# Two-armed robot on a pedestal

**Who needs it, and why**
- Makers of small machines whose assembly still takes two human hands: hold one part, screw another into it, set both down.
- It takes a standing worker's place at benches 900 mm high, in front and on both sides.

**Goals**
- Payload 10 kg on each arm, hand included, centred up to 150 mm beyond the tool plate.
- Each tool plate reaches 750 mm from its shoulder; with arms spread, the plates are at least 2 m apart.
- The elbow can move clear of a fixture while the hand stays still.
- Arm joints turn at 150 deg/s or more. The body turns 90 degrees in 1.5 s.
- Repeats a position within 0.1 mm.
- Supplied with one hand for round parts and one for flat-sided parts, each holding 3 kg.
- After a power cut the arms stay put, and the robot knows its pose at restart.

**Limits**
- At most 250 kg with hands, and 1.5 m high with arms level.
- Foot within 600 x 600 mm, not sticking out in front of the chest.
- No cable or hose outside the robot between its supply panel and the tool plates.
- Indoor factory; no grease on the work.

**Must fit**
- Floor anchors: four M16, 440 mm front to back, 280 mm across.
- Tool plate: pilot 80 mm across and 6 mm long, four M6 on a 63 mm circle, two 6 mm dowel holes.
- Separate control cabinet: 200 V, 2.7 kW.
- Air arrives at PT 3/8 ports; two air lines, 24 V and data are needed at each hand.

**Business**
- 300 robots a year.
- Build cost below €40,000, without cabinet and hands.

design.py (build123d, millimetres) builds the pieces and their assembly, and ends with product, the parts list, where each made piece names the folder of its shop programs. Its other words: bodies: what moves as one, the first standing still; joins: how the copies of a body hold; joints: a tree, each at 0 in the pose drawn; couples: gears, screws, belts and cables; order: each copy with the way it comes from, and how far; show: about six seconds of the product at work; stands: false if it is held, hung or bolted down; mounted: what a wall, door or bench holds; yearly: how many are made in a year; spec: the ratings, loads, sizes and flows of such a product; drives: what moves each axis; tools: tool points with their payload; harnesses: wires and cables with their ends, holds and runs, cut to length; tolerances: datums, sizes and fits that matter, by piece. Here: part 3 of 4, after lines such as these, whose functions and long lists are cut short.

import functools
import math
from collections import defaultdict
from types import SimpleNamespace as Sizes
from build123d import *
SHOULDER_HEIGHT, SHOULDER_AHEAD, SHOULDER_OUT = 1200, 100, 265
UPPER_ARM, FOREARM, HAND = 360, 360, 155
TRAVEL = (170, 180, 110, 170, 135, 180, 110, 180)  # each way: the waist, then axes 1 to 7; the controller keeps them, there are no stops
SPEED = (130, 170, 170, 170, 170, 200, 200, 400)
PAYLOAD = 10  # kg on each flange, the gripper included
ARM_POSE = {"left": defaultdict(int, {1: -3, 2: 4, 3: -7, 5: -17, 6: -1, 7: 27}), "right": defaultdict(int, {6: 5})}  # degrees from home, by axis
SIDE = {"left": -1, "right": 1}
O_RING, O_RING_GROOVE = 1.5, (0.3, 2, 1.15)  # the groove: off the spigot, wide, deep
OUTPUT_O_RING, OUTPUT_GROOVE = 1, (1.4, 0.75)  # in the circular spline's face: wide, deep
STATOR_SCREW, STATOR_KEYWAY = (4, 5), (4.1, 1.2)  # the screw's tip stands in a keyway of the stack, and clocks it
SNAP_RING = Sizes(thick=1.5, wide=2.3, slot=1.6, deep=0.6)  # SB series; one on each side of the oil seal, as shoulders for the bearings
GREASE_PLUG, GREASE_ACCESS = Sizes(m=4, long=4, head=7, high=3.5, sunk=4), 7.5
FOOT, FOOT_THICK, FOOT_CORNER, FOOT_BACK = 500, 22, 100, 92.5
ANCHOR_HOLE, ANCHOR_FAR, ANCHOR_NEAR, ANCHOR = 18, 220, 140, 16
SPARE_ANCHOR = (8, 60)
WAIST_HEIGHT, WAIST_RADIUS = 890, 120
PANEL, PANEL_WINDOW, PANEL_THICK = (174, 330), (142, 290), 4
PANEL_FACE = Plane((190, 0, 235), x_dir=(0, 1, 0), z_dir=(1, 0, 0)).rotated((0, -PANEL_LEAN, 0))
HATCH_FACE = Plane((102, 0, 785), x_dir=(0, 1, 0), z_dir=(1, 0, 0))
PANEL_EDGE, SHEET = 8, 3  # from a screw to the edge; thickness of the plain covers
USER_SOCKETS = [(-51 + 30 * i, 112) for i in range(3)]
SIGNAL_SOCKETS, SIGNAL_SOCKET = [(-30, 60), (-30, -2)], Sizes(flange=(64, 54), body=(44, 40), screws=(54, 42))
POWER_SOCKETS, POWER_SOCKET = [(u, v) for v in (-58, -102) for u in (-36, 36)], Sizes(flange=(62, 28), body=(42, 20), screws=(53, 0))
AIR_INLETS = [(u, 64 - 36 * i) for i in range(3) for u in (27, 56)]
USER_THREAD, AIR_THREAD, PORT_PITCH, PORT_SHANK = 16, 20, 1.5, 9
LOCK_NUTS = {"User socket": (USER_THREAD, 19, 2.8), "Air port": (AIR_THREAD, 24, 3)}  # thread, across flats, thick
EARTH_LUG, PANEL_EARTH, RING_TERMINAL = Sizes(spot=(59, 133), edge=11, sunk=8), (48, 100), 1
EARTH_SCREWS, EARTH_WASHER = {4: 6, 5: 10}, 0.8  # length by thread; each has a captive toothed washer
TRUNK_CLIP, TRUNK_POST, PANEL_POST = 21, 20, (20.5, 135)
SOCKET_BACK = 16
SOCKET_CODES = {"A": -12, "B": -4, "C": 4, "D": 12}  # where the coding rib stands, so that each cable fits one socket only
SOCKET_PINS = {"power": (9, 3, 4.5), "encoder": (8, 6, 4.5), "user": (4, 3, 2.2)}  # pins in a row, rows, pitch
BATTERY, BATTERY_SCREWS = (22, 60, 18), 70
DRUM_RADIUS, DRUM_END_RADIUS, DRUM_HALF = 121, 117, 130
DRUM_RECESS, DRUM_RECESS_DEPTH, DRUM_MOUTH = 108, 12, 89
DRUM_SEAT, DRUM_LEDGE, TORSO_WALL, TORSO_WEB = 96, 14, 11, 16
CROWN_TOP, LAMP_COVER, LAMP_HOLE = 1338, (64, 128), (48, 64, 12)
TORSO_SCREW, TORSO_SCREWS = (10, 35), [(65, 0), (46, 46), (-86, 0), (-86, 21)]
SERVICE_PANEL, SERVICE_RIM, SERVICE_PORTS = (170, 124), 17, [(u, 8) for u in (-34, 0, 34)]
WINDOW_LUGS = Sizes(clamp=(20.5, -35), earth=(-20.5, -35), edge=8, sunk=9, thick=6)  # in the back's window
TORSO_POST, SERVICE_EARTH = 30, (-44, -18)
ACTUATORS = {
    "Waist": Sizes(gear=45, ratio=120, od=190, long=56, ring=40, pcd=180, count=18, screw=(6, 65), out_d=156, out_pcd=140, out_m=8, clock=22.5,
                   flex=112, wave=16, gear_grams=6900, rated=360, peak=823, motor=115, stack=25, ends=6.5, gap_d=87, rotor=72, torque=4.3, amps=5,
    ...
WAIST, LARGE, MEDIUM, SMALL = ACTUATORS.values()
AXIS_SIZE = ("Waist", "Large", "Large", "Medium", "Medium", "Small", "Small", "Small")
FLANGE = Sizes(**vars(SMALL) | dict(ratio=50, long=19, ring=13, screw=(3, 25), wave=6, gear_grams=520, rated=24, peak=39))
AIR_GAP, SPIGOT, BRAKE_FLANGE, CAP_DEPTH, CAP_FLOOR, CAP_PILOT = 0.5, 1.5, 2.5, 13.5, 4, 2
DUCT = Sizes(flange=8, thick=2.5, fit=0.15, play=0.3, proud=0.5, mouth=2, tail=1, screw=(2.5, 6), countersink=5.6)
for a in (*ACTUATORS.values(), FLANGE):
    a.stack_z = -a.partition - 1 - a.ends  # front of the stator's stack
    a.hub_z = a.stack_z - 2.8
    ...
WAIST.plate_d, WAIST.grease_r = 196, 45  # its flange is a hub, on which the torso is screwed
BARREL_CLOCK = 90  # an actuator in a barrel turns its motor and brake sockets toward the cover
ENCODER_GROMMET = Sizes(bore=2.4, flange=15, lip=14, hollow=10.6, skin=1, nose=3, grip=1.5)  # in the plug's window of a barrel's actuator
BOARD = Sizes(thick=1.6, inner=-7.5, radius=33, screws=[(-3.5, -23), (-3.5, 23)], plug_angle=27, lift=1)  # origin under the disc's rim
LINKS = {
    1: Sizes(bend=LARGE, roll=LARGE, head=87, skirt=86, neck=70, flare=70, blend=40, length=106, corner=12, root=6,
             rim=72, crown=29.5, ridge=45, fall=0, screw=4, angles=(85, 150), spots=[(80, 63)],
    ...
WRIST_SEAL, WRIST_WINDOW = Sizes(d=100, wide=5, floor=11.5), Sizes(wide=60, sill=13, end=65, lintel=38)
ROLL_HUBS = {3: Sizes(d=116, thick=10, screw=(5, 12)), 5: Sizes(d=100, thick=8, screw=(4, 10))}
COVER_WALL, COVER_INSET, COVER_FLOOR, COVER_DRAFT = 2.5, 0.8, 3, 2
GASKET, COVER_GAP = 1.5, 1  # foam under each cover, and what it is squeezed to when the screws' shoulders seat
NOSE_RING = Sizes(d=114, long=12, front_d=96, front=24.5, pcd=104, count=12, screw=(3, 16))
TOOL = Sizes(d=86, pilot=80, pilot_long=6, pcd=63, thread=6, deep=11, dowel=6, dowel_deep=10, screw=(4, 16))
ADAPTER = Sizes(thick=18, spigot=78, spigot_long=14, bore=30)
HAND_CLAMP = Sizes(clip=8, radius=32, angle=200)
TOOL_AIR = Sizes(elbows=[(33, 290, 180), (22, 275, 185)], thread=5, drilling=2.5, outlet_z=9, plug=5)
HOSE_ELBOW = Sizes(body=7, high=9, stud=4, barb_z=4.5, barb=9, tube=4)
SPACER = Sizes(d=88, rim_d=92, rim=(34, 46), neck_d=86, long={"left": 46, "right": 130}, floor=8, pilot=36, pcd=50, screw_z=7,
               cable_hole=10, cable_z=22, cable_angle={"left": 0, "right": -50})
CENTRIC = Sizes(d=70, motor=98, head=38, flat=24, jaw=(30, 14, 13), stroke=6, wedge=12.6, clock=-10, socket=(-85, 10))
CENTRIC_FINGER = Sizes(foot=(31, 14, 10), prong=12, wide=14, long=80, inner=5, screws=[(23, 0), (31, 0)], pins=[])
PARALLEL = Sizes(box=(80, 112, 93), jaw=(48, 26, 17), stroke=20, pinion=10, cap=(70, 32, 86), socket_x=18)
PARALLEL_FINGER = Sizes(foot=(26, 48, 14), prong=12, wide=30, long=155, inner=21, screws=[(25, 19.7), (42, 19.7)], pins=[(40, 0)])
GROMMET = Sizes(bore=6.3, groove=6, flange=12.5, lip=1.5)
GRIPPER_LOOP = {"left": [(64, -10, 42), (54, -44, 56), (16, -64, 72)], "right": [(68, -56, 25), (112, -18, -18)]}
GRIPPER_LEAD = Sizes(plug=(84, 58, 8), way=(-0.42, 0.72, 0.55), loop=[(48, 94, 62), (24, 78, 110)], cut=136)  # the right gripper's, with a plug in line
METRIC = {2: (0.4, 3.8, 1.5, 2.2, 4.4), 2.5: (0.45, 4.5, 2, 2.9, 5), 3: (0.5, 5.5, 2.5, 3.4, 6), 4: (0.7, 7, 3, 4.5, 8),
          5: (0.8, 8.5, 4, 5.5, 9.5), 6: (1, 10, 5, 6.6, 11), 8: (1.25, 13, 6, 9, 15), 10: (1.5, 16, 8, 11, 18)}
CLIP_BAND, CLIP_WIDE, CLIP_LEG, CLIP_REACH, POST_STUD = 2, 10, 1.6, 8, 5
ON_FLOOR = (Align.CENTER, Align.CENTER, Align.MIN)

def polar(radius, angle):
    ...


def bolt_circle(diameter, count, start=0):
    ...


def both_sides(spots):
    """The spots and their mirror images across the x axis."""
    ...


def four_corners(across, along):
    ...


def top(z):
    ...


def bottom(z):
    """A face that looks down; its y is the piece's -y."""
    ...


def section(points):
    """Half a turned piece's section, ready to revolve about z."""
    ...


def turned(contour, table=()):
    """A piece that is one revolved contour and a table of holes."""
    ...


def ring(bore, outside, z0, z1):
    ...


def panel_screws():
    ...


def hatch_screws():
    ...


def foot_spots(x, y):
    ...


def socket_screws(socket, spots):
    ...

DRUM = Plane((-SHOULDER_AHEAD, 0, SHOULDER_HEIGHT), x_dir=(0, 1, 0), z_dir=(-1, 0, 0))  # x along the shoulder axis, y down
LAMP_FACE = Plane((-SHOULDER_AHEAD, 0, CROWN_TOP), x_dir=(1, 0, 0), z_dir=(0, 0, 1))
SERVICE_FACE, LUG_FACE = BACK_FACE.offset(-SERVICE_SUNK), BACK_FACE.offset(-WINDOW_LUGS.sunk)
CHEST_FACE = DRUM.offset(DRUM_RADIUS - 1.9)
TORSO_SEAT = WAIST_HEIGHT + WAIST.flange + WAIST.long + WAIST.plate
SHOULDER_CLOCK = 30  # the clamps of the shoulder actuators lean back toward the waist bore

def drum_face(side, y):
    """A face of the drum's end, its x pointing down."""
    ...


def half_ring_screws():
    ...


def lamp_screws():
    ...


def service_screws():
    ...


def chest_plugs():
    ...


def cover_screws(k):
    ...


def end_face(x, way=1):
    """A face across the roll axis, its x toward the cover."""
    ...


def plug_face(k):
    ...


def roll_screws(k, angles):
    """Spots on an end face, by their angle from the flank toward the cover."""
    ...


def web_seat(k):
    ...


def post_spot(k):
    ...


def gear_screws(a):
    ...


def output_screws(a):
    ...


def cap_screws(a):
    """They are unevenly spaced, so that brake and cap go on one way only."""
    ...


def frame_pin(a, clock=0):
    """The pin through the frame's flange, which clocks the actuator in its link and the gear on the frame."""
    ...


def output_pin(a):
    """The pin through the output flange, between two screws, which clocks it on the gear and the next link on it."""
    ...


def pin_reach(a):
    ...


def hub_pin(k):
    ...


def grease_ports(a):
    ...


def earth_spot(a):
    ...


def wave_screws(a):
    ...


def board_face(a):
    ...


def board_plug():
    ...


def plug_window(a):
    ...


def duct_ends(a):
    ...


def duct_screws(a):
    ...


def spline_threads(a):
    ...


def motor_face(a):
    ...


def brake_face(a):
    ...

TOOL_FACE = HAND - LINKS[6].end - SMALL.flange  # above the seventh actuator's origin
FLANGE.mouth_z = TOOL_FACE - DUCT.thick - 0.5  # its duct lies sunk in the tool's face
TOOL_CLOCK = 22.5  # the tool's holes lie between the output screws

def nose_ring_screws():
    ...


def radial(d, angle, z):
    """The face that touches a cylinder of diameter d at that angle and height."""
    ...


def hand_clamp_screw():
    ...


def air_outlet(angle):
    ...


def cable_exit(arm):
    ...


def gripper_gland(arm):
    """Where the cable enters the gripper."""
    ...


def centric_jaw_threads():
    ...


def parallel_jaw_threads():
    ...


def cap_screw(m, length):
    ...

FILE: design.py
def make_duct_screw():
    (m, length), head = DUCT.screw, DUCT.countersink / 2
    with BuildPart() as screw:  # ISO 10642
        revolve(section([(0, -length), (m / 2, -length, 0.12 * m), (m / 2, m / 2 - head), (head, 0), (0, 0)]), Axis.Z)
        with BuildSketch():
            RegularPolygon(0.75, 6, major_radius=False)
        extrude(amount=-1, mode=Mode.SUBTRACT)
    return screw.part


def make_grease_plug():
    """The sealing ring under its head is drawn as part of the head"""
    p = GREASE_PLUG
    with BuildPart() as plug:
        revolve(section([(0, -p.long), (p.m / 2, -p.long, 0.4), (p.m / 2, 0), (p.head / 2, 0), (p.head / 2, p.high, 0.4), (0, p.high)]), Axis.Z)
        with BuildSketch(top(p.high)):
            RegularPolygon(1.25, 6, major_radius=False)
        extrude(amount=-2.3, mode=Mode.SUBTRACT)
    return plug.part


def o_ring(bore, cord):
    with BuildPart() as seal:
        Torus((bore + cord) / 2, cord / 2)
    return seal.part


def dowel(d, length):
    return turned([(0, 0), (d / 2, 0, d / 12), (d / 2, length, d / 12), (0, length)])


def earth_screw(m):
    """A cap screw with a captive toothed washer, origin under the washer; the teeth are left out"""
    with BuildPart() as screw:
        with Locations((0, 0, EARTH_WASHER)):
            add(cap_screw(m, EARTH_SCREWS[m]))
        Cylinder(m, EARTH_WASHER, align=ON_FLOOR)
    return screw.part


def make_anchor_stud():
    return turned([(0, -45), (ANCHOR / 2, -45), (ANCHOR / 2, 0, 1), (0, 0)])  # what stands above the floor


def make_anchor_washer():
    return turned(ring(17, 30, 0, 3))


def hexagon_nut(thread, flats, thick):
    corner, bevel = 0.584 * flats, 0.088 * flats
    with BuildPart() as nut:
        with BuildSketch():
            RegularPolygon(flats / 2, 6, major_radius=False)
        extrude(amount=thick)
        revolve(section([(thread / 2, 0), (corner, 0), (corner, thick, bevel), (thread / 2, thick)]), Axis.Z, mode=Mode.INTERSECT)
    return nut.part


def make_anchor_nut():
    return hexagon_nut(ANCHOR, 24, 14.8)  # ISO 4032 M16


def cable_clamp(d):
    """A lined P-clip, origin under its screw; the bundle runs along x."""
    y, z = -d / 2 - CLIP_REACH, d / 2 + CLIP_BAND
    with BuildPart() as clamp:
        with BuildSketch(Plane.YZ):
            Polygon((y, 0), (5, 0), (5, CLIP_LEG), (y, CLIP_LEG), align=None)
            with Locations((y, z)):
                Circle(z)
                Circle(d / 2, mode=Mode.SUBTRACT)
        extrude(amount=CLIP_WIDE / 2, both=True)
        Cylinder(METRIC[4][3] / 2, 4 * CLIP_LEG, mode=Mode.SUBTRACT)
    return clamp.part


def clamp_post(length):
    with BuildPart() as post:
        with BuildSketch():
            RegularPolygon(3.5, 6, major_radius=False)
        extrude(amount=length)
        with Locations(bottom(0)):
            Cylinder(2, POST_STUD, align=ON_FLOOR)
        with Locations(top(length)):
            Hole(2, 6)
    return post.part


def make_trunk_post():
    with BuildPart() as post:
        with BuildSketch():
            RegularPolygon(4, 6, major_radius=False)
            Circle(2, mode=Mode.SUBTRACT)
        extrude(amount=TORSO_POST)
    return post.part


def panel_socket(socket, code):
    with BuildPart() as piece:
        with BuildSketch():
            RectangleRounded(*socket.flange, 4)
            with Locations(*four_corners(*socket.screws)):
                Circle(METRIC[3][3] / 2, mode=Mode.SUBTRACT)
        extrude(amount=4)
        with BuildSketch(top(-SOCKET_BACK)):
            RectangleRounded(*socket.body, 3)
        extrude(amount=SOCKET_BACK + 22)
        with BuildSketch(top(22)):
            RectangleRounded(socket.body[0] - 5, socket.body[1] - 5, 1.5)
        extrude(amount=-12, mode=Mode.SUBTRACT)
        with Locations((SOCKET_CODES[code], socket.body[1] / 2 - 3, 10)):
            Box(2.5, 3, 12, align=ON_FLOOR)
    return piece.part


def make_user_socket():
    with BuildPart() as socket:
        revolve(section([(0, -SOCKET_BACK), (6, -SOCKET_BACK), (6, -PORT_SHANK), (USER_THREAD / 2, -PORT_SHANK), (USER_THREAD / 2, 0),
                         (7, 0), (7, 13), (5.5, 13), (5.5, 6), (0, 6)]), Axis.Z)
        with BuildSketch():
            RegularPolygon(10, 6, major_radius=False)
        extrude(amount=3)
    return socket.part


def make_air_port():
    with BuildPart() as port:  # PT 3/8, drawn with its plug in
        revolve(section([(2, -SOCKET_BACK), (5, -SOCKET_BACK), (5, -PORT_SHANK), (AIR_THREAD / 2, -PORT_SHANK), (AIR_THREAD / 2, 0),
                         (8.3, 0), (8.3, 10), (0, 10), (0, -8), (2, -8)]), Axis.Z)
        with BuildSketch():
            RegularPolygon(11.5, 6, major_radius=False)
        extrude(amount=8)
        with BuildSketch(top(10)):
            RegularPolygon(4, 6, major_radius=False)
        extrude(amount=-5, mode=Mode.SUBTRACT)
    return port.part


def make_encoder_battery():
    with BuildPart() as battery:
        Box(*BATTERY, align=ON_FLOOR)
        fillet(battery.edges().filter_by(Axis.Y).group_by(Axis.Z)[-1], 6)
        with BuildSketch():
            SlotCenterToCenter(BATTERY_SCREWS, 10, rotation=90)
            with Locations(*four_corners(0, BATTERY_SCREWS)):
                Circle(METRIC[3][3] / 2, mode=Mode.SUBTRACT)
        extrude(amount=5)
    return battery.part


# ================================================================ where each copy goes, and in which order
LINK_NAMES = dict(zip(LINKS, ("Shoulder link", "Inner upper arm", "Outer upper arm", "Inner forearm", "Outer forearm", "Wrist body")))
COVER_NAMES = dict(zip(LINKS, ("Shoulder cover", "Inner upper arm cover", "Outer upper arm cover", "Inner forearm cover", "Outer forearm cover", "Wrist cover")))
GASKET_NAMES = {n: name.replace("cover", "gasket") for n, name in COVER_NAMES.items()}
HUB_NAMES = {3: "Upper arm roll hub", 5: "Forearm roll hub", 7: "Tool flange"}
SPACER_NAMES = {"left": "Short gripper spacer", "right": "Long gripper spacer"}
BUTTON_SCREW, DUCT_SCREW, GRIPPER_SCREW = (f"{what} screw, thread lock" for what in ("Button", "Duct", "Gripper"))
AXIS_NAMES = ("waist", "shoulder roll", "shoulder bend", "upper arm roll", "elbow", "forearm roll", "wrist bend", "flange roll")
TO_BEND = {1: SHOULDER_OUT, 3: UPPER_ARM, 5: FOREARM}
LINK_TURNS = {1: (0, 180, 0), 2: (0, 0, 0), 3: (0, 0, 180), 4: (180, 0, 0), 5: (0, 180, 0), 6: (0, 0, 0)}
OVER = Rot(180, 0, 0)

places, bodies = defaultdict(list), defaultdict(list)
joins, joints, couples, drives, order, tools, mounted = [], [], [], [], [], [], []
actuators, clamps, sockets, earths, grippers = {}, {}, {}, {}, {}


def point(at, x=0, y=0, z=0):
    return [round(v, 3) for v in (at * Pos(x, y, z)).position]


def way(at, x=0, y=0, z=1):
    return [round(v, 6) for v in (at * Pos(x, y, z)).position - at.position]


def copy(piece, at, body):
    places[piece].append(at)
    bodies[body].append(f"{piece}-{len(places[piece])}")
    return bodies[body][-1]


def put(steps, names, towards, travel):
    steps.append({"put": names, "from": towards, "travel": travel})


def fit(steps, piece, at, body, travel=30, side=1):
    """One copy that comes in along its own z."""
    name = copy(piece, at, body)
    put(steps, [name], way(at, z=side), travel)
    return name


def screw_name(size):
    m, length, lock = (*size, "thread lock")[:3]
    return f"Screw M{m}x{length}, {lock}"


def fasten(steps, size, face, spots, body, clear=15):
    piece = size if isinstance(size, str) else screw_name(size)
    names = [copy(piece, face * Pos(*spot), body) for spot in spots]
    put(steps, names, way(face), clear + (10 if isinstance(size, str) else size[1]))
    return names


def link_place(arm, n):
    at = Plane(DRUM.origin, x_dir=(0, SIDE[arm], 0), z_dir=(0, 0, SIDE[arm])).location
    for axis in range(1, n + 1):
        angle = ARM_POSE[arm][axis]
        at = at * (Location((TO_BEND[axis], 0, 0), (angle, 0, 0)) if axis % 2 else Rot(0, 0, -angle if axis == 4 else angle))
    return at * Rot(*LINK_TURNS[n])


def fit_clip(steps, key, seat, d, body, length=6):
    name = fit(steps, f"Cable clamp {d}", seat, body, 25)
    fasten(steps, (4, length), seat * Pos(0, 0, CLIP_LEG), [(0, 0)], body)
    clamps[key] = Sizes(name=name, at=seat * Pos(0, -d / 2 - CLIP_REACH, d / 2 + CLIP_BAND))


def fit_clamp(steps, key, foot, d, post, body):
    """A cable clamp on its post; foot is where the post stands."""
    fit(steps, f"Clamp post {post}", foot, body, 50)
    fit_clip(steps, key, foot * Pos(0, 0, post), d, body)


def fit_earth(steps, key, m, face, body):
    """An earth screw on a spot that is bare of paint; its washer stands on a ring terminal, whose wire leaves toward -x."""
    earths[key] = Sizes(name=fit(steps, f"Earth screw M{m}", face * Pos(0, 0, RING_TERMINAL), body, 20), at=face, m=m)


def fit_pin(steps, d, length, at, piece, body):
    joins.append([fit(steps, f"Pin {d}x{length}", at, body, length + 10), piece, "press"])


def actuator_kind(axis):
    """Its sizes, the name of its motor side, and that of its gear, shaft and duct."""
    size = AXIS_SIZE[axis]
    return (FLANGE, size, "Flange") if axis == 7 else (ACTUATORS[size], size, size)


def fit_shaft(steps, name, axis, at, case, fixed, rotor):
    """Snap rings, oil seal, shaft and bearings. The front bearing is bonded in against its snap ring, and takes the gear's thrust;
    the rear one's outer ring floats on the wave washer."""
    a, size, gear = actuator_kind(axis)
    front, rear, clear = way(at), way(at, z=-1), 20 - a.rear_z
    fit(steps, f"{size} snap ring", at * Pos(0, 0, a.seal_z), fixed, clear, -1)
    joins.append([fit(steps, f"{size} oil seal", at * Pos(0, 0, a.seal_z + a.seal) * OVER, fixed, 30, -1), case, "press"])
    fit(steps, f"{size} snap ring", at * Pos(0, 0, a.ring_z + SNAP_RING.thick), fixed)
    shaft = copy(f"{gear} hollow shaft", at, rotor)
    first, second = ([copy(f"{size} bearing outer ring", at * Pos(0, 0, z), fixed), copy(f"{size} bearing inner ring", at * Pos(0, 0, z), rotor)]
                     for z in (a.shoulder_z - a.bearing[1], a.bearing_z))
    order.append({"group": f"{name} shaft", "steps": [{"put": [shaft]}, {"put": first, "from": rear, "travel": clear}]})
    put(steps, [f"@{name} shaft"], front, clear)
    fit(steps, f"{size} wave washer", at * Pos(0, 0, a.bearing_z + a.bearing[1] - 0.1), fixed, clear, -1)
    put(steps, second, rear, clear)
    joins.extend([[first[0], case, "glue"], [first[1], shaft, "press"], [second[1], shaft, "press"]])
    return shaft


def tool_face(arm, out):
    return out * Location((0, 0, TOOL_FACE), (180 if arm == "left" else 0) - TOOL_CLOCK)


def fit_output(name, axis, out, moving):
    """The output flange, with its seals, duct, pins and grease plugs."""
    a, size, gear = actuator_kind(axis)
    flange, clear = copy(HUB_NAMES.get(axis, f"{size} output flange"), out, moving), a.long + 10 - a.rear_z
    face = {0: a.mouth_z, 7: TOOL_FACE}.get(axis, a.long + (ROLL_HUBS[axis].thick if axis in ROLL_HUBS else a.plate))
    steps = [{"put": [flange]}]
    if axis == 7:  # the tool's dowel is pressed in while the bare flange lies on the anvil
        seat = tool_face(name.split()[0], out) * Pos(0, TOOL.pcd / 2, 1 - TOOL.dowel_deep)
        joins.append([fit(steps, "Dowel", seat, moving), flange, "press"])
    joins.append([fit(steps, f"{size} oil seal", out * Pos(0, 0, a.long), moving, 15, -1), flange, "press"])
    fit_pin(steps, a.pin[0], a.out_pin, out * Pos(*output_pin(a), a.long - pin_reach(a)), flange, moving)
    if axis in ROLL_HUBS:
        fit_pin(steps, *a.pin, out * Pos(*hub_pin(LINKS[axis]), face + pin_reach(a) - a.pin[1]), flange, moving)
    fasten(steps, "Grease plug", out * Pos(0, 0, face - GREASE_PLUG.sunk * (axis in (0, *HUB_NAMES))), grease_ports(a), moving)
    fit(steps, f"{gear} cable duct", out, moving, clear + 30)
    fasten(steps, DUCT_SCREW, out * Pos(0, 0, duct_ends(a)[1]), duct_screws(a), moving)
    order.append({"group": f"{name} output", "steps": steps})
    fit(order, f"{size} output O-ring", out * Pos(0, 0, a.long - OUTPUT_GROOVE[1] / 2), moving, 20)
    put(order, [f"@{name} output"], way(out), clear + 70)
    return flange


def dress_cap(steps, name):
    """The earth screw and, on the larger actuators, the cable clamp."""
    unit = actuators[name]
    fit_earth(steps, f"{name} earth", 4, unit.back * Location(earth_spot(unit.a), -100 if unit.a.clamp else -150), unit.body)
    if unit.a.clamp:
        fit_clamp(steps, name, unit.back * Pos(*post_spot(unit.a)), unit.a.clip, unit.a.post, unit.body)

def fit_actuator(name, axis, at, out, fixed, moving):
    """Builds an actuator on the bench, screws it into its link, and closes it with its output flange. at, out: its place on either link."""
    (a, size, gear), rotor, steps = actuator_kind(axis), f"{name} rotor", []
    front, rear, clear = way(at), way(at, z=-1), 10 - a.rear_z
    case = copy(f"{size} frame", at, fixed)
    steps.append({"put": [case]})
    shaft = fit_shaft(steps, name, axis, at, case, fixed, rotor)
    stack = copy(f"{size} stator", at, fixed)
    windings = copy(f"{size} windings", at, fixed)
    put(steps, [stack, windings], rear, clear)
    fit(steps, "Stator screw", at * radial(a.motor + 2 * (STATOR_SCREW[1] - STATOR_KEYWAY[1]), 0, a.stack_z - a.stack / 2).location, fixed, 12)
    yoke, magnets = copy(f"{size} rotor yoke", at, rotor), copy(f"{size} magnet rotor", at, rotor)
    order.append({"group": rotor, "steps": [{"put": [yoke]}, {"put": [magnets], "from": front, "travel": 30}]})
    put(steps, [f"@{rotor}"], rear, clear)
    brake, lining = copy(f"{size} brake", at, fixed), copy(f"{size} brake disc", at, rotor)
    put(steps, [brake, lining], rear, clear)
    tails = copy(f"{size} motor leads", at, fixed)
    steps.append({"put": [tails], "in_place": "threaded"})
    disc = fit(steps, f"{size} encoder disc", at, rotor, 15, -1)
    pads = at * board_face(a).location
    board, head = copy("Encoder board", pads, fixed), copy("Optical head", pads * Pos(0, 0, BOARD.thick), fixed)
    order.append({"group": f"{name} encoder", "steps": [{"put": [board]}, {"put": [head], "from": rear, "travel": 10}]})
    put(steps, [f"@{name} encoder"], way(pads, 1, 0, 0), 45)
    fasten(steps, (2, 5), pads * Pos(0, 0, BOARD.thick), BOARD.screws, fixed)
    socket = fit(steps, f"Motor socket {a.plug}", at * motor_face(a).location, fixed, 15)
    cap = fit(steps, f"{size} rear cap", at, fixed, 35, -1)
    fasten(steps, (2.5, 25), at * bottom(a.rear_z).location, cap_screws(a), fixed)
    unit = actuators[name] = Sizes(a=a, at=at, back=at * bottom(a.rear_z).location, body=fixed, socket=socket, brake=brake, board=board, cap=cap)
    if axis in HUB_NAMES:  # in a barrel the cap is out of reach: the encoder gets a lead, and the link takes the earth screw, whose hole here is shut
        unit.grommet = fit(steps, "Encoder grommet", unit.back * Pos(*plug_window(a)), fixed, 15)
        fasten(steps, (4, 6), unit.back, [earth_spot(a)], fixed)
    elif axis < 2:
        dress_cap(steps, name)
    fit_pin(steps, *a.pin, at * Pos(*frame_pin(a), -(a.flange + a.pin[1]) / 2), case, fixed)
    fit(steps, f"{size} O-ring", at * Pos(0, 0, -O_RING_GROOVE[-1] / 2), fixed, 20)
    spline, wave = copy(f"{gear} circular spline", out, moving), copy(f"{gear} wave generator", at, rotor)
    put(steps, [copy(f"{gear} flexible spline", at, fixed), spline, wave], front, a.long + 15)
    fasten(steps, (2.5, 8), at * Pos(0, 0, a.wave_z + 3.5), wave_screws(a), rotor)
    order.append({"group": f"{name} actuator", "steps": steps})
    put(order, [f"@{name} actuator"], front, clear + 130)
    fasten(order, a.screw, at * Pos(0, 0, a.ring), gear_screws(a), fixed)
    if axis == 7:
        nose = at * Pos(0, 0, -a.flange)
        fit(order, "Wrist nose ring", nose, fixed, 40)
        fasten(order, NOSE_RING.screw, nose * Pos(0, 0, NOSE_RING.long - 3), nose_ring_screws(), fixed)
    unit.flange = fit_output(name, axis, out, moving)
    joins.extend([[stack, case, "glue"], [magnets, yoke, "glue"], [yoke, shaft, "press"], [disc, shaft, "glue"], [head, board, "solder"],
                  [socket, tails, "crimp"]])  # its contacts are crimped on the motor's three leads, which are drawn as one
    pose = ARM_POSE[name.split()[0]][axis] if axis else 0
    hinge = {"type": "hinge", "on": fixed, "at": point(at, z=a.ring / 2), "axis": front}
    joints.extend([{"name": name, **hinge, "moves": moving, "range": [-TRAVEL[axis] - pose, TRAVEL[axis] - pose]}, {"name": rotor, **hinge, "moves": rotor}])
    couples.append({"follows": rotor, "drive": name, "ratio": a.ratio + 1, "between": [wave, spline], "unit": True})
    drives.append({"joint": name, "by": [windings, magnets], "rated": a.rated, "peak": a.peak, "speed": SPEED[axis], "brake": True})


def fit_pedestal():
    mounted.append(copy("Pedestal", Location(), "base"))
    order.append({"put": mounted[:1]})
    for x, y in foot_spots(ANCHOR_FAR, ANCHOR_NEAR):
        mounted.append(fit(order, "Anchor stud", Pos(x, y, 45), "base", 50))
        fit(order, "Anchor washer", Pos(x, y, FOOT_THICK), "base")
        fit(order, "Anchor nut", Pos(x, y, FOOT_THICK + 3), "base")  # it draws the foot down on the floor; with thread lock, as are posts and set screws
    for x, y in both_sides([(FOOT_BACK - ANCHOR_NEAR, ANCHOR_FAR)]):  # two spare screws stand in the floor's plugs and clamp nothing
        mounted.append(fit(order, "Floor screw", Pos(x, y, SPARE_ANCHOR[1]), "base", 40))
    at = Pos(0, 0, WAIST_HEIGHT + WAIST.flange)
    fit_actuator("waist", 0, at, at, "base", "torso")
    fasten(order, (8, 25), Pos(0, 0, TORSO_SEAT - WAIST.out_m - 0.5), output_screws(WAIST), "torso")
    fit(order, "Torso", Location(), "torso", 100)
    fasten(order, TORSO_SCREW, Pos(0, 0, TORSO_SEAT + TORSO_WEB), both_sides(TORSO_SCREWS), "torso", CROWN_TOP - TORSO_SEAT)
    fasten(order, "Blanking plug", CHEST_FACE.location, chest_plugs(), "torso")


def fit_arm(arm):
    fixed = "torso"
    for n, k in LINKS.items():
        name, link, moving = f"{arm} {AXIS_NAMES[n]}", link_place(arm, n), f"{arm} link {n}"
        if n % 2:
            out = link * end_face(k.seat + k.roll.long + (ROLL_HUBS[n].thick if k.nose else k.roll.plate), -1).location
            if k.nose:
                fit_actuator(name, n, out * Rot(0, 0, BARREL_CLOCK - ARM_POSE[arm][n]), out, fixed, moving)
                fasten(order, ROLL_HUBS[n].screw, out * Pos(0, 0, k.roll.long + ROLL_HUBS[n].thick - k.roll.out_m - 0.5), output_screws(k.roll), moving)
            else:
                at = drum_face(SIDE[arm], DRUM_SEAT + LARGE.flange).location * Rot(0, 0, -SIDE[arm] * SHOULDER_CLOCK)
                fit_actuator(name, n, at, out, fixed, moving)
            put(order, [copy(LINK_NAMES[n], link, moving)], way(out), 70)
            fasten(order, k.outer_screw, link * end_face(k.outer_seat, -1).location, roll_screws(k, k.outer), moving)
            for z, y in roll_screws(k, k.inner):  # from inside the tub; a ball-end driver reaches them over its rim, before the next actuator goes in
                screw = copy(screw_name(k.inner_screw), link * end_face(k.inner_seat, -1).location * Pos(z, y), moving)
                order.append({"put": [screw], "path": [way(link, -k.inner_screw[1] - 10, 0, 0), way(link, z=k.rim + 30 - z)]})
        else:
            out = link * Pos(0, 0, k.bend.flange)
            fit_actuator(name, n, out * Rot(0, 0, 180 - ARM_POSE[arm][n]), out, fixed, moving)
            casting = copy(LINK_NAMES[n], link, moving)
            if n == 6:
                steps = [{"put": [casting]}]
                joins.append([fit(steps, "Wrist seal", link * Pos(0, 0, WRIST_SEAL.floor - WRIST_SEAL.wide), moving, 80, -1), casting, "press"])
                order.append({"group": f"{arm} wrist", "steps": steps})
            put(order, [f"@{arm} wrist" if n == 6 else casting], way(link), 170)
            floor = link * Pos(0, 0, web_seat(k) + k.web)
            fasten(order, k.web_screw, floor, output_screws(k.bend), moving)
        if k.plug:
            fit(order, "Blanking plug", link * plug_face(k).offset(-0.2).location, moving, 15)
        fixed = moving
    at, name, moving = link * end_face(k.end + SMALL.flange).location, f"{arm} {AXIS_NAMES[7]}", f"{arm} flange"
    out = at * Rot(0, 0, ARM_POSE[arm][7] + TOOL_CLOCK)
    fit_actuator(name, 7, at * Rot(0, 0, BARREL_CLOCK), out, fixed, moving)
    fasten(order, TOOL.screw, out * Pos(0, 0, TOOL_FACE - SMALL.out_m - 0.5), output_screws(SMALL), moving)
    face = tool_face(arm, out)
    tools.append({"on": actuators[name].flange, "at": point(face), "payload_kg": PAYLOAD})
    grippers[arm] = Sizes(face=face, body=moving)


def dress_arm(arm):
    """The harness lies in the finished arm, whose covers are still off: its clamps are shut from the shoulder outward, and its earths screwed down."""
    for n, k in LINKS.items():
        link, body, axis = link_place(arm, n), f"{arm} link {n}", f"{arm} {AXIS_NAMES[n + 1]}"
        if n % 2:
            dress_cap(order, axis)
        else:
            fit_earth(order, f"{axis} earth", 4, link * Location((*k.earth[:2], web_seat(k) + k.web), k.earth[2]), body)
        if k.clamp:
            foot = link * Location((*post_spot(k), k.boss if n % 2 else web_seat(k) + k.web), k.clamp[2])
            fit_clamp(order, axis if n % 2 else body, foot, k.clip, k.post, body)


def fit_trunk_clamp(key):
    """It is shut round the trunk outside the window, and screwed to the torso's lug from behind; the service panel comes off without it."""
    lug = LUG_FACE.location * Location(WINDOW_LUGS.clamp, 90)
    foot = lug * Pos(0, 0, -WINDOW_LUGS.thick) * OVER
    steps = [{"put": [copy("Trunk post", foot, "torso")]}]
    fit_clip(steps, key, foot * Pos(0, 0, TORSO_POST), TRUNK_CLIP, "torso")
    order.extend([{"group": "trunk clamp", "steps": steps}, {"put": ["@trunk clamp"], "path": [way(lug, -WINDOW_LUGS.clamp[1], 0, 0), way(lug, z=100)]}])
    fasten(order, (4, 16), lug, [(0, 0)], "torso")


def fit_panels():
    for key, piece, seat, body, screws, spots, fittings in (
            ("base", "Connector panel", PANEL_FACE.location, "base", (5, 12), panel_screws(),
             {"Power socket": POWER_SOCKETS, "Encoder socket": SIGNAL_SOCKETS, "User socket": USER_SOCKETS, "Air port": AIR_INLETS}),
            ("back", "Service panel", SERVICE_FACE.location, "torso", BUTTON_SCREW, service_screws(),
             {"User socket": SERVICE_PORTS[1:2], "Air port": SERVICE_PORTS[::2]})):
        steps, face = [{"put": [copy(piece, seat, body)]}], seat * Pos(0, 0, PANEL_THICK)
        for kind, where in fittings.items():
            for i, spot in enumerate(where):
                name = fit(steps, kind if kind in LOCK_NUTS else f"{kind} {list(SOCKET_CODES)[i]}", face * Pos(*spot), body)
                sockets[f"{key} {kind.split()[0].lower()} {i + 1}"] = Sizes(name=name, at=face * Pos(*spot, -SOCKET_BACK) * OVER)
                if kind in LOCK_NUTS:
                    fit(steps, f"{kind} nut", seat * Pos(*spot) * OVER, body)
        if key == "base":
            fit_earth(order, "pedestal earth", 5, seat * Pos(*EARTH_LUG.spot, -EARTH_LUG.sunk), body)
            fit_earth(steps, "panel earth", 4, seat * Pos(*PANEL_EARTH) * OVER, body)
            fasten(steps, (3, 8), face * Pos(0, 0, 4), socket_screws(SIGNAL_SOCKET, SIGNAL_SOCKETS) + socket_screws(POWER_SOCKET, POWER_SOCKETS), body)
            fit_clamp(steps, key, seat * Location(PANEL_POST, 90) * OVER, TRUNK_CLIP, TRUNK_POST, body)
        else:
            fit_trunk_clamp(key)
            fit_earth(order, "torso earth", 4, LUG_FACE.location * Location(WINDOW_LUGS.earth, -90), body)
            fit_earth(steps, "service panel earth", 4, seat * Location(SERVICE_EARTH, 180) * OVER, body)
        order.append({"group": piece, "steps": steps})
        put(order, [f"@{piece}"], way(seat), 150)
        fasten(order, screws, face, spots, body)
    seat = HATCH_FACE.location
    steps = [{"put": [copy("Waist cover", seat, "base")]}]
    sockets["base battery 1"] = Sizes(name=fit(steps, "Encoder battery", seat * OVER, "base"), at=seat * Pos(0, -BATTERY[1] / 2, -12) * Rot(90, 0, 0))
    fasten(steps, (3, 8), seat * OVER * Pos(0, 0, 5), four_corners(0, BATTERY_SCREWS), "base")
    order.append({"group": "Waist cover", "steps": steps})
    put(order, ["@Waist cover"], way(seat), 60)
    fasten(order, (5, 12), seat * Pos(0, 0, SHEET), hatch_screws(), "base")
    seat = LAMP_FACE.location
    fit(order, "Lamp cover", seat, "torso")
    fasten(order, BUTTON_SCREW, seat * Pos(0, 0, SHEET), lamp_screws(), "torso")


def fit_covers(arm):
    for turn in (0, 180):
        seat = drum_face(SIDE[arm], DRUM_HALF - DRUM_RECESS_DEPTH).location * Rot(0, 0, turn)
        order.append({"put": [copy("Shoulder half ring", seat, "torso")], "path": [way(seat, z=DRUM_RECESS_DEPTH + 3), way(seat, 0, 150, 0)]})
        fasten(order, BUTTON_SCREW, seat * Pos(0, 0, SHEET), half_ring_screws(), "torso")
    for n, k in LINKS.items():
        rim, body = link_place(arm, n) * Pos(0, 0, k.rim), f"{arm} link {n}"
        fit(order, GASKET_NAMES[n], rim, body, 50)
        fit(order, COVER_NAMES[n], rim * Pos(0, 0, COVER_GAP), body, 50)
        fasten(order, f"Cover screw M{k.screw}", rim * Pos(0, 0, COVER_GAP + COVER_FLOOR), cover_screws(k), body, k.crown)


def fit_gripper(arm):
    hand = grippers[arm]
    hand.adapter = fit(order, "Gripper adapter", hand.face, hand.body)
    fasten(order, (6, 20), hand.face * Pos(0, 0, 10), bolt_circle(TOOL.pcd, 4, 45), hand.body)
    front, hand.elbows = hand.face * Pos(0, 0, ADAPTER.thick + ADAPTER.spigot_long), []
    for radius, angle, heading in TOOL_AIR.elbows:
        fit(order, "Air outlet plug", hand.face * air_outlet(angle).offset(-0.2).location, hand.body, 15)  # with thread sealant
        at = front * Location(polar(radius, angle), heading)
        hand.elbows.append(Sizes(name=fit(order, "Hose elbow", at, hand.body), at=at * radial(2 * HOSE_ELBOW.barb, 0, HOSE_ELBOW.barb_z).location))
    fit_clip(order, f"{arm} adapter", front * Location(hand_clamp_screw(), HAND_CLAMP.angle + 90), HAND_CLAMP.clip, hand.body, 8)
    seat, long = hand.face * Pos(0, 0, ADAPTER.thick), SPACER.long[arm]
    hand.at = seat * Pos(0, 0, long)
    if arm == "left":
        kind, fingers, threads, stroke, force, speed = "Centric", CENTRIC_FINGER, centric_jaw_threads(), CENTRIC.stroke, 500, 17
        head = hand.at * Location((0, 0, CENTRIC.motor), CENTRIC.clock)
        unit = [copy("Centric gripper motor", hand.at, hand.body), copy("Centric gripper head", head, hand.body)]
        tops = [head * Location((0, 0, CENTRIC.head + 2), 120 * i) * Pos(stroke, 0) for i in range(3)]
        link, motion, ratio = "wedge", {"type": "slide", "range": [-stroke, 0]}, 1
    else:
        kind, fingers, threads, stroke, force, speed = "Parallel", PARALLEL_FINGER, parallel_jaw_threads(), PARALLEL.stroke, 500, 60
        head = hand.at * Pos(0, 0, PARALLEL.box[2] + 2 - PARALLEL.jaw[2])
        unit = [copy("Parallel gripper body", hand.at, hand.body)]
        tops = [hand.at * Location((0, 0, PARALLEL.box[2] + 2), turn) for turn in (90, 270)]
        link, motion, ratio = "pinion", {"type": "hinge"}, -math.pi * PARALLEL.pinion / 360
    slides, spreader = [f"{arm} jaw {i + 1}" for i in range(len(tops))], f"{arm} {link}"
    jaws, middle = [copy(f"{kind} gripper jaw", at, slide) for at, slide in zip(tops, slides)], copy(f"{kind} gripper {link}", head, spreader)
    joints.append({"name": spreader, **motion, "on": hand.body, "moves": spreader, "at": point(head), "axis": way(head)})
    couples.append({"follows": spreader, "drive": slides[0], "ratio": 1 / ratio, "between": [middle, jaws[0]], "unit": True})
    drives.append({"joint": slides[0], "by": [unit[-1], jaws[0]], "rated": force, "peak": force, "speed": speed, "brake": True})
    steps = [{"put": [*unit, middle, *jaws]}]
    fit(steps, SPACER_NAMES[arm], seat, hand.body, 20, -1)
    hand.grommet = fit(steps, "Grommet", seat * cable_exit(arm).location, hand.body, 15)
    fasten(steps, GRIPPER_SCREW, seat * bottom(long - SPACER.floor).location, bolt_circle(SPACER.pcd, 4, 45), hand.body, long + 6)  # round heads, beside the coil
    for at, slide, jaw in zip(tops, slides, jaws):
        fit(steps, f"{kind} finger", at, slide, fingers.long + 10)
        fasten(steps, (4, fingers.foot[2] + 6), at * Pos(0, 0, fingers.foot[2]), threads.spots, slide, fingers.long)
        joints.append({"name": slide, "type": "slide", "on": hand.body, "moves": slide, "at": point(at), "axis": way(at, 1, 0, 0), "range": [-stroke, 0]})
        if jaw != jaws[0]:
            couples.append({"follows": slide, "drive": spreader, "ratio": ratio, "between": [jaw, middle], "unit": True})
    order.append({"group": f"{arm} gripper", "steps": steps})
    put(order, [f"@{arm} gripper"], way(seat), 30)
    for i in range(4):
        fasten(order, (4, 10), seat * radial(SPACER.d - 5, 90 * i, SPACER.screw_z).location, [(0, 0)], hand.body)
    hand.name = unit[0]


fit_pedestal()
for arm in SIDE:
    fit_arm(arm)
    dress_arm(arm)
for arm in SIDE:
    fit_gripper(arm)
fit_panels()
for arm in SIDE:
    fit_covers(arm)


# ================================================================ wiring
# The controller stands in a cabinet of its own, with the fuses of every rail; its cables plug into the connector panel. Supply rails:
#   U, V, W    200 V from one servo amplifier an axis; 5 A (waist), 3 A (axes 1, 2), 1.9 A (3, 4), 1.1 A (5 to 7), up to 2.3 times that at peak;
#              power sockets to each motor socket. The stop buttons open the amplifiers' contactors.
#   earth      a ring of AWG18 in each arm, out through one power plug, from casting to casting, and back through the other: two wires cross every
#              joint, and each terminal has a barrel for two. Any casting is within 0.05 ohm of the panel; bare machined faces bond it to its actuator.
#              Pin 1 of every power socket is earth too, for the pedestal, the torso and their two panels; the waist motor has a wire of its own.
#   brakes     24 V 0.4 A each from the cabinet's brake relays, power sockets to each brake; without current the brakes hold.
#   encoders   5 V 0.06 A each from its amplifier, with a screened RS-485 pair, from the encoder sockets to each board.
#   backup     3.6 V from the battery in the pedestal, both poles shared out behind the encoder sockets. Each board takes 6 microamps, so it lasts three years.
#   grippers   24 V 2 A, logic supply and a screened CAN pair; user sockets to a plug in each gripper's spacer.
# Every screen has a pin of its own in each plug, and is earthed in the cabinet; an encoder's also by a screw of its board.
# The trunk harness ends in the torso, where each arm's own harness plugs into it; the tails reach out through the window in its back.
# Between two clamps an arm's harness has about 2 mm of free length for each degree that the joint turns each way, which is what its hoses ask;
# the thin data pairs, with their spiral screens, bear twice that twist, and the loose wires four times and more.
HARNESS_NAMES = {"trunk": "Trunk harness", "left": "Left arm harness", "right": "Right arm harness"}
looms = {key: Sizes(name=name, ends={}, holds={}, runs=[], wires=[], cables=[]) for key, name in HARNESS_NAMES.items()}
trunk, leads, next_pin = looms["trunk"], [], defaultdict(int)
MOTOR_WIRE, FLEX = {"Waist": "AWG16", "Large": "AWG20", "Medium": "AWG24", "Small": "AWG26"}, "PTFE flex 600 V"
BACKUP_AMPS = 0.000006
EARTH_WIRE, DATA_PAIR = "AWG18", dict(kind="2x0.08 screened robot cable, twisted pair, thin PTFE jacket", d=2)
ENCODER_SUPPLY = (("+5V", "red", 0.06), ("GND", "black", 0.06), ("BAT", "orange", BACKUP_AMPS))
ENCODER_CABLE = Sizes(**DATA_PAIR, cores=[("D-", "grey", 0.03), ("D+", "violet", 0.03), ("SHIELD", "screen", 0)])
CAN_CABLE = Sizes(**DATA_PAIR, cores=[("CAN H", "white", 0.05), ("CAN L", "blue", 0.05), ("SHIELD", "screen", 0)])
PHASES, BRAKE_POLES = (("U", "red"), ("V", "white"), ("W", "blue")), (("+", "yellow"), ("-", "brown"))
LEAD_PLUGS = {"power": "Micro-Fit 2x3", "encoder": "DF11 2x3"}
GRIPPER_SUPPLY = (("24V", "AWG24", "red", 2), ("0V", "AWG24", "black", 2), ("logic 24V", "AWG26", "orange", 0.5), ("logic 0V", "AWG26", "grey", 0.5))
GRIPPER_NETS = (*GRIPPER_SUPPLY, *((net, "AWG26", colour, amps) for net, colour, amps in CAN_CABLE.cores[:2]), ("SHIELD", "AWG26", "green", 0))
TOOL_PLUG = "Micro-Fit 2x4"
ARM_PLUGS = {"power 1": ("Mini-Fit 2x9", 42, 1154), "power 2": ("Mini-Fit 2x11", 42, 1136), "signals 1": ("DF11 2x9", 42, 1120),
             "signals 2": ("DF11 2x12", 42, 1104), "tool": (TOOL_PLUG, 42, 1088),
             "union 1": ("fitting", 10, 1118), "union 2": ("fitting", 10, 1132)}  # kind, off the middle, height
ARM_PLUGS_X, HAND_PLUG = -18, {"left": (26, 300, 48), "right": (26, 300, 62)}  # the second lies in the gripper's spacer: radius, angle, height
WRIST_LEADS = (24, -8, 55)  # the leads of axis 7 turn back from their plugs here, clear of the bundle that twists in the bore
HAND_COIL = [(6, 260, 14), (5, 0, 32), (20, 35, 43), (31, 75, 43), (33, 120, 41), (33, 160, 39)]  # radius, angle, height over the tool's face
CUT = defaultdict(int, {  # free length of each run, by the place it leads to
    "base power 1": 230, "base power 2": 230, "base power 3": 300, "base power 4": 300, "base encoder 1": 104, "base encoder 2": 165,
    "base user 1": 75, "base user 2": 45, "base user 3": 36, "base air 1": 95, "base air 2": 110, "base air 3": 130, "base air 4": 150,
    "base air 5": 176, "base air 6": 190, "pedestal earth": 110, "panel earth": 80, "BAT splice": 80, "GND splice": 90,
    "waist": 530, "base battery 1": 95, "waist motor": 70, "waist brake": 100, "waist encoder": 100, "waist earth": 60,
    "back": 800, "back user 1": 150, "back air 1": 150, "back air 2": 150, "torso earth": 75, "service panel earth": 150,
    "trunk power 1": 140, "trunk power 2": 140, "trunk signals 1": 130, "trunk signals 2": 140, "trunk tool": 125, "trunk union 1": 115, "trunk union 2": 115,
    "power 1": 170, "power 2": 170, "signals 1": 162, "signals 2": 170, "tool": 170, "union 1": 170, "union 2": 150,
    "shoulder roll motor": 60, "shoulder roll brake": 90, "shoulder roll encoder": 95, "shoulder roll earth": 62,
    "shoulder bend": 340, "shoulder bend motor": 60, "shoulder bend brake": 90, "shoulder bend encoder": 95, "shoulder bend earth": 55,
    "link 2": 232, "upper arm roll motor": 132, "upper arm roll brake": 125, "upper arm roll encoder": 58, "upper arm roll earth": 78,
    "elbow": 345, "elbow motor": 110, "elbow brake": 135, "elbow encoder": 130, "elbow earth": 70,
    "link 4": 272, "forearm roll motor": 140, "forearm roll brake": 150, "forearm roll encoder": 82, "forearm roll earth": 76,
    "wrist bend": 360, "wrist bend motor": 95, "wrist bend brake": 115, "wrist bend encoder": 115, "wrist bend earth": 60,
    "link 6": 226, "flange roll power": 85, "flange roll encoder": 72, "flange roll earth": 58,
    "adapter": 352, "left hand": 48, "right hand": 56, "grommet": 55, "air 1": 42, "air 2": 29, "left gripper": 144, "right gripper": 195,
    "upper arm roll encoder lead": 135, "forearm roll encoder lead": 115, "flange roll encoder lead": 142, "encoder": 7,
    "flange roll motor lead": 92, "flange roll brake lead": 108,
})


def loom(place):
    return looms.get(place.split()[0], trunk)


def free_length(stop):
    return CUT[stop.replace("left ", "").replace("right ", "")] or CUT[stop]


def run(start, stop, *points, **cover):
    via = [start, free_length(stop), *points, stop]
    loom(stop).runs.append({"via": via, **cover} if cover else via)


def free_pin(socket):
    next_pin[socket] += 1
    return f"{socket}.{next_pin[socket]}"


def legs(source, plug, target):
    """From a pin in the pedestal to its target, through an arm's plug if there is one."""
    if not plug:
        return [(source, target)]
    pin = free_pin(plug)
    return [(source, f"trunk {pin}"), (pin, target)]


def wire(net, source, plug, target, gauge, colour, amps):
    """Trunk and arms have loose wires in braid, which bear the most twist."""
    for start, stop in legs(source, plug, target):
        loom(stop).wires.append([net, start, stop, f"{gauge} {FLEX} {colour}", amps])


def screened(cable, source, plug, target):
    ways = [legs(free_pin(source), plug, free_pin(target)) for _ in cable.cores]
    for leg in zip(*ways):
        start, stop = (pin.split(".")[0] for pin in leg[0])
        cores = [[net, first.split(".")[1], last.split(".")[1], colour, amps] for (net, colour, amps), (first, last) in zip(cable.cores, leg)]
        loom(stop).cables.append({"kind": cable.kind, "d": cable.d, "from": start, "to": stop, "cores": cores})


def through(name):
    """The rear and the front mouth of an actuator's bore."""
    unit = actuators[name]
    return [point(unit.at, z=unit.a.rear_z), point(unit.at, z=unit.a.mouth_z)]


def past_clamp(arm, n):
    """A point on the side of a link's clip that is turned away from the bend's bore."""
    x, y, heading = LINKS[n].clamp
    along = polar(1, heading)
    return point(clamps[f"{arm} link {n}"].at, math.copysign(1.5 * CLIP_WIDE, x * along[0] + y * along[1]))


def actuator_plugs(unit):
    """The ends at an actuator's three sockets, and the spots behind them where the wires leave, in its own frame."""
    a, ends = unit.a, {"encoder": {"board": unit.board, "ref": "J1"}}
    mouths = {"motor": motor_face(a).offset(a.socket.high), "brake": brake_face(a).offset(CAP_DEPTH)}
    for what, on, by in (("motor", unit.socket, f"{a.plug} 2x2"), ("brake", unit.brake, "JST PH 2")):
        mouth = unit.at * mouths[what].location
        ends[what] = {"on": on, "by": by, "at": point(mouth), "out": way(mouth), "row": way(mouth, 0, 1, 0)}
    return ends, {"motor": mouths["motor"].offset(a.socket.wide).origin, "brake": mouths["brake"].offset(3).origin,
                  "encoder": board_face(a).offset(CAP_DEPTH + 3).from_local_coords(board_plug())}


def actuator_lead(name, axis, kind, ends, ways, wires):
    """A short lead that is plugged into a barrel's actuator on the bench; it ends under the link's cover, where the arm's harness meets it."""
    arm, unit, title = name.split()[0], actuators[name], f"{name} {kind} lead".capitalize()
    *spot, heading = LINKS[axis - 1].pairs[kind]
    at, clamp = link_place(arm, axis - 1) * Location(spot, heading), f"{arm} link {axis - 1}"
    back = [point(link_place(arm, axis - 1), *WRIST_LEADS)] * (axis == 7)
    pair = {"by": LEAD_PLUGS[kind], "at": point(at), "row": way(at, 0, 1, 0), "body": unit.body, "after": clamps[clamp].name}
    looms[arm].ends[f"{name} {kind}"] = {**pair, "out": way(at, 1, 0, 0), "mates": f"{title}.plug"}
    run(clamp, f"{name} {kind}", past_clamp(arm, axis - 1))
    lead = {"name": title, "after": unit.grommet, "ends": {"plug": {**pair, "out": way(at, -1, 0, 0), "mates": f"{looms[arm].name}.{name} {kind}"}},
            "wires": [[net, f"plug.{pin}", target, f"{gauge} {FLEX} {colour}", amps] for pin, (net, target, gauge, colour, amps) in enumerate(wires, 1)]}
    if kind == "encoder":
        window = unit.back * Pos(*plug_window(unit.a))
        lead["ends"]["encoder"] = {**ends["encoder"], "after": unit.cap}
        lead["holds"] = {"grommet": {"by": unit.grommet, "at": point(window, z=ENCODER_GROMMET.nose - ENCODER_GROMMET.grip / 2), "along": way(window)}}
        lead["runs"] = [{"via": ["plug", free_length(f"{name} encoder lead"), *back, *ways["encoder"], "grommet"], "cover": "twisted"}, ["grommet", CUT["encoder"], "encoder"]]
    else:
        lead["ends"] |= {what: ends[what] for what in ("motor", "brake")}
        lead["runs"] = [{"via": ["plug", free_length(f"{name} {what} lead"), *back, *ways[what], what], "cover": "twisted"} for what in ("motor", "brake")]
    leads.append(lead)


def wire_actuator(name, axis, power, signal, clamp, lead):
    """Motor, brake and encoder; lead gives the way from the clamp to where the wires leave a plug. They are plugged when that clamp is shut."""
    unit, pairs = actuators[name], LINKS[axis - 1].pairs if axis in HUB_NAMES else {}
    power_plug, signal_plug = (axis and f"{name.split()[0]} {kind} {1 + (axis > 3)}" for kind in ("power", "signals"))
    ends, backs = actuator_plugs(unit)
    ways = {what: lead(unit, *spot) for what, spot in backs.items()}
    feeds = [(f"{name} {phase}", f"motor.{pin}", MOTOR_WIRE[AXIS_SIZE[axis]], colour, unit.a.amps) for pin, (phase, colour) in enumerate(PHASES, 1)]
    feeds += [(f"{name} brake{pole}", f"brake.{pin}", "AWG28", colour, 0.4) for pin, (pole, colour) in enumerate(BRAKE_POLES, 1)]
    signals = [(net, f"encoder.{pin}", "AWG28", colour.replace("screen", "green"), amps)
               for pin, (net, colour, amps) in enumerate((*ENCODER_SUPPLY, *ENCODER_CABLE.cores), 1)]
    for kind in pairs:
        actuator_lead(name, axis, kind, ends, ways, feeds if kind == "power" else signals)
    for what, kind in (("motor", "power"), ("brake", "power"), ("encoder", "encoder")):
        if kind not in pairs:
            loom(name).ends[f"{name} {what}"] = {**ends[what], "after": clamps[clamp].name, "keyed": "label with arm and axis"}
            run(clamp, f"{name} {what}", *ways[what], **({"cover": "twisted"} if kind == "power" else {}))
    run(clamp, f"{name} earth", *([past_clamp(name.split()[0], axis - 1)] if pairs else []))
    for net, target, *size in feeds:
        wire(net, free_pin(power), power_plug, free_pin(f"{name} power") if "power" in pairs else f"{name} {target}", *size)
    for net, colour, amps in ENCODER_SUPPLY:
        cup = free_pin(signal)
        wire(net, cup, signal_plug, free_pin(f"{name} encoder"), "AWG28", colour, amps)
        if net != "+5V":
            trunk.wires.append([net, f"{net} splice.1", cup, f"AWG28 PTFE {colour}", BACKUP_AMPS])
    screened(ENCODER_CABLE, signal, signal_plug, f"{name} encoder")


def over_cap(unit, x, y, z):
    """From the clamp to a plug on the cap, past the main bundle."""
    a = unit.a
    if not a.clamp:
        return [point(unit.at, a.body / 2, 0.3 * y, a.rear_z - 8), point(unit.at, x + 8, y, z - 6)]
    return [point(unit.at, (a.clamp[0] + x) / 2 - 4, math.copysign(max(0.7 * abs(y), 16), y), min(a.rear_z - a.post - 8, z - 10)), point(unit.at, x, y, z - 8)]


def lead_harness(name, arm, first, last, via, holds=None):
    """A short lead of a gripper's wires."""
    leads.append({"name": name, "after": f"@{arm} gripper", "ends": {"plug": first, "gripper": last}, "holds": holds or {}, "runs": via,
                  "wires": [[net, f"plug.{pin}", f"gripper.{pin}", f"{gauge} PTFE {colour}", amps] for pin, (net, gauge, colour, amps) in enumerate(GRIPPER_NETS, 1)]})


def wire_hand(arm):
    """From a plug in the spacer, through its grommet, to the gripper; the right one has a second plug outside."""
    hand, name = grippers[arm], f"{arm.title()} hand lead"
    seat = hand.face * Pos(0, 0, ADAPTER.thick)
    gland, grommet = hand.at * gripper_gland(arm).location, seat * cable_exit(arm).location
    radius, angle, height = HAND_PLUG[arm]
    plug = hand.face * Location((*polar(radius, angle), height), angle + 90)
    pair = {"by": TOOL_PLUG, "at": point(plug), "row": way(plug, 0, 1, 0), "body": hand.body}
    looms[arm].ends[f"{arm} hand"] = {**pair, "out": way(plug, -1, 0, 0), "mates": f"{name}.plug", "after": f"@{arm} gripper"}
    # The leads go on through the gripper's gland to terminals inside it; they end at the gland
    last = {"on": hand.name, "by": "solder", "at": point(gland), "out": way(gland),
            "pins": {str(pin): point(gland, *spot) for pin, spot in enumerate(bolt_circle(4, len(GRIPPER_NETS)), 1)}}
    if arm == "right":
        outside, out = {"by": "push-pull 7", "at": point(hand.face, *GRIPPER_LEAD.plug), "body": hand.body}, way(hand.face, *GRIPPER_LEAD.way)
        lead_harness("Gripper lead", arm, {**outside, "out": out, "mates": f"{name}.gripper"}, last,
                     [{"via": ["plug", GRIPPER_LEAD.cut, *(point(hand.face, *p) for p in GRIPPER_LEAD.loop), "gripper"], "cover": "conduit 4"}])
        last = {**outside, "out": [-v for v in out], "mates": "Gripper lead.plug"}
    loop = ["grommet", CUT[f"{arm} gripper"], *(point(hand.face, *p) for p in GRIPPER_LOOP[arm]), "gripper"]
    lead_harness(name, arm, {**pair, "out": way(plug, 1, 0, 0), "mates": f"{looms[arm].name}.{arm} hand", "fitted_in_place": True}, last,
                 [["plug", CUT["grommet"], "grommet"], {"via": loop, "cover": "conduit 4"}],
                 {"grommet": {"by": hand.grommet, "at": point(grommet, z=-GROMMET.groove / 2), "along": way(grommet)}})


def plug_arm(arm):
    """The plug pairs and hose unions between the trunk and an arm; they hang between two clamps."""
    for key, (kind, y, z) in ARM_PLUGS.items():
        name = f"{arm} {key}"
        pair = {"by": kind, "at": [ARM_PLUGS_X, SIDE[arm] * y, z], "row": [0, 1, 0], "body": "torso", "keyed": "label with the arm"}
        trunk.ends[f"trunk {name}"] = {**pair, "out": [1, 0, 0], "mates": f"{looms[arm].name}.{name}"}
        looms[arm].ends[name] = {**pair, "out": [-1, 0, 0], "mates": f"{trunk.name}.trunk {name}"}
        run("back", f"trunk {name}", [ARM_PLUGS_X + 30, SIDE[arm] * y, z])
        run(f"{arm} {AXIS_NAMES[1]}", name)


def wire_arm(arm, number):
    harness, signal, hand = looms[arm], f"base encoder {number}", grippers[arm]
    # It is clamped and plugged on the first actuator on the bench, and goes into the torso with it; each later piece is threaded over its free end.
    harness.after = actuators[f"{arm} {AXIS_NAMES[1]}"].cap
    plug_arm(arm)
    for axis in range(1, 8):
        name, power = f"{arm} {AXIS_NAMES[axis]}", f"base power {2 * number - (axis < 4)}"
        if axis == 1:
            wire_actuator(name, axis, power, signal, name, over_cap)
            fed_from, way_in = name, through(name)
        elif axis % 2:
            k, link = LINKS[axis - 1], link_place(arm, axis - 1)
            behind = 2 if axis == 7 else 8
            wire_actuator(name, axis, power, signal, fed_from, lambda unit, x, y, z: [
                point(link, k.descent[0], math.copysign(11, -x), k.descent[1]), point(unit.at, x, y - 8, z - behind)])
            way_in = [point(link, *p) for p in k.harness] + through(name)
        else:
            k, link = LINKS[axis - 1], link_place(arm, axis - 1)
            run(fed_from, name, *way_in, *(point(link, *p) for p in k.harness), cover="braid")
            wire_actuator(name, axis, power, signal, name, over_cap)
            fed_from = f"{arm} link {axis}"
            run(name, fed_from, *(point(link, *p) for p in k.swing), *through(name), cover="braid")
    ring = [f"{arm} {axis} earth.1" for axis in AXIS_NAMES[1:]]
    for i, terminal in ((1, ring[0]), (2, ring[-1])):
        wire("PE", free_pin(f"base power {2 * number - 2 + i}"), f"{arm} power {i}", terminal, EARTH_WIRE, "green-yellow", 0)
    for start, stop in zip(ring, ring[1:]):
        wire("PE", start, None, stop, EARTH_WIRE, "green-yellow", 0)
    wire_hand(arm)
    run(fed_from, f"{arm} adapter", *way_in, *(point(hand.face, *polar(r, angle), z) for r, angle, z in HAND_COIL), cover="braid")
    run(f"{arm} adapter", f"{arm} hand")
    for net, gauge, colour, amps in GRIPPER_SUPPLY:
        wire(net, free_pin(f"base user {number}"), f"{arm} tool", free_pin(f"{arm} hand"), gauge, colour, amps)
    screened(CAN_CABLE, f"base user {number}", f"{arm} tool", f"{arm} hand")
    for i, elbow in enumerate(hand.elbows, 1):  # the hoses are pushed on while the adapter's face lies open; an electric gripper leaves the outlets plugged
        harness.ends[f"{arm} air {i}"] = {"on": elbow.name, "by": "fitting", "at": point(elbow.at), "out": way(elbow.at), "after": clamps[f"{arm} adapter"].name}
        run(f"{arm} adapter", f"{arm} air {i}")
        trunk.cables.append({"kind": "PU hose", "d": 4, "from": f"base air {2 * number - 2 + i}", "to": f"trunk {arm} union {i}"})
        harness.cables.append({"kind": "PU hose", "d": 4, "from": f"{arm} union {i}", "to": f"{arm} air {i}"})

def wire_pedestal():
    trunk.after = "@Connector panel"
    for key, clamp in clamps.items():
        loom(key).holds[key] = {"by": clamp.name, "at": point(clamp.at), "along": way(clamp.at, 1, 0, 0)}
        if loom(key) is not trunk:
            loom(key).holds[key]["after"] = clamp.name
    for key, socket in sockets.items():
        place, kind, _ = key.split()
        end = trunk.ends[key] = {"at": point(socket.at), "out": way(socket.at), "on": socket.name, "after": socket.name}
        if kind in SOCKET_PINS:
            across, rows, pitch = SOCKET_PINS[kind]
            grid = [(pitch * (i - (across - 1) / 2), pitch * (j - (rows - 1) / 2)) for j in range(rows) for i in range(across)]
            end |= {"by": "solder", "pins": {str(pin): point(socket.at, *spot) for pin, spot in enumerate(grid, 1)}}
            end |= {} if kind == "user" else {"keyed": "coding rib"}
        else:
            end |= {"by": "fitting" if kind == "air" else "lead"}
        approach = [point(socket.at, z=45)] * (kind == "power")
        run("waist" if kind == "battery" else place, key, *approach, **({"cover": "ties"} if kind in ("power", "encoder") else {}))
    for key, screw in earths.items():
        loom(key).ends[key] = {"on": screw.name, "by": f"ring M{screw.m}", "at": point(screw.at), "out": way(screw.at, -1, 0, 0), "row": way(screw.at),
                               "after": screw.name}
    for i, (key, clamp) in enumerate((("pedestal", "base"), ("panel", "base"), ("torso", "back"), ("service panel", "back")), 1):
        run(clamp, f"{key} earth")
        wire("PE", free_pin(f"base power {i}"), None, f"{key} earth.1", "AWG16", "green-yellow", 0)
    # A chain of small crimped splices shares out each pole of the battery; each is listed as one
    for pin, (net, colour, u) in enumerate((("BAT", "red", -26), ("GND", "black", -40)), 1):
        trunk.ends[f"{net} splice"] = {"by": "splice", "at": point(PANEL_FACE.location, u, 90, -70), "along": way(PANEL_FACE.location, 0, 1, 0)}
        run("base", f"{net} splice")
        trunk.wires.append([net, f"base battery 1.{pin}", f"{net} splice.1", f"AWG26 PTFE {colour}", len(actuators) * BACKUP_AMPS])
    run("base", "waist", [100, 5, 480], [76, -4, 660], [76, 0, 775], cover="ties")
    run("base", "back", [75, 0, 460], [28, 0, 610], [6, 0, 740], *through("waist"), [14, 0, 1010], [36, 0, 1042], cover="braid")
    for pin in range(1, 13):
        wire(f"user {pin}", f"base user 3.{pin}", None, f"back user 1.{pin}", "AWG26", "white", 0.5)
    trunk.cables.extend({"kind": "PU hose", "d": 4, "from": f"base air {4 + i}", "to": f"back air {i}"} for i in (1, 2))


wire_pedestal()
for number, arm in enumerate(SIDE, 1):
    wire_arm(arm, number)
wire_actuator("waist", 0, "base power 1", "base encoder 1", "waist", over_cap)
wire("PE", free_pin("base power 1"), None, "waist earth.1", MOTOR_WIRE["Waist"], "green-yellow", 0)
harnesses = [*map(vars, looms.values()), *leads]


# ================================================================ bill of materials
WHITE, BLUE = "#e6e9de paint", "#234f9e plastic"


def made(name, material, finish):
    return {name: {"folder": name.lower().replace(" ", "_"), "material": material, "finish": finish}}


def bought(name, what, material, finish, grams, *tables, **more):
    threads = [{"male": False, "d": h.d, "pitch": h.pitch, "from": point(h.face.location, *spot), "to": point(h.face.location, *spot, -h.depth)}
               for h in tables for spot in h.spots] + more.pop("threads", [])
    return {name: {"bought": what, "material": material, "finish": finish, "grams": round(grams, 1), **({"threads": threads} if threads else {}), **more}}


def stud(d, pitch, length, plain=0):
    return [{"male": True, "d": d, "pitch": pitch, "from": [0, 0, -plain], "to": [0, 0, -plain - length]}]


def ring_grams(bore, outside, length, density=7.8):
    return math.pi / 4 * (outside ** 2 - bore ** 2) * length * density / 1000


def gear_pieces(name, a):
    what = f"strain wave reducer, {'flat ' * (a is FLANGE)}hollow unit {a.gear}, {a.ratio} to 1, with crossed roller bearing"
    return {**bought(f"{name} flexible spline", what, "alloy steel", "grey steel", 0.5 * a.gear_grams),
            **bought(f"{name} circular spline", what, "bearing steel", "bright steel", 0.38 * a.gear_grams, spline_threads(a)),
            **bought(f"{name} wave generator", what, "alloy steel", "bright steel", 0.12 * a.gear_grams)}


pieces = {**made("Pedestal", "cast iron", WHITE), **made("Torso", "aluminium A356", WHITE), **made("Tool flange", "steel C45", "brass"),
          **made("Wrist nose ring", "aluminium 6061-T6", WHITE), **made("Encoder board", "FR4", "green plastic"),
          **made("Gripper adapter", "aluminium 6061-T6", "brass")}
for name in ("Connector panel", "Service panel", "Waist cover", "Lamp cover", "Shoulder half ring"):
    pieces |= made(name, "mild steel S235", WHITE)
for name in (HUB_NAMES[3], HUB_NAMES[5], "Centric finger", "Parallel finger"):
    pieces |= made(name, "aluminium 6061-T6", "aluminium")
for name in SPACER_NAMES.values():
    pieces |= made(name, "aluminium 6061-T6", "black anodised")
for n in LINKS:
    pieces |= made(LINK_NAMES[n], "aluminium A356", WHITE) | made(COVER_NAMES[n], "ABS", BLUE) | made(GASKET_NAMES[n], "foam", "light grey plastic")  # closed-cell EPDM
GEARS = {**ACTUATORS, "Flange": FLANGE}
for gear, a in GEARS.items():
    pieces |= made(f"{gear} cable duct", "acetal (POM)", "white plastic") | made(f"{gear} hollow shaft", "alloy steel 42CrMo4", "bright steel") | gear_pieces(gear, a)
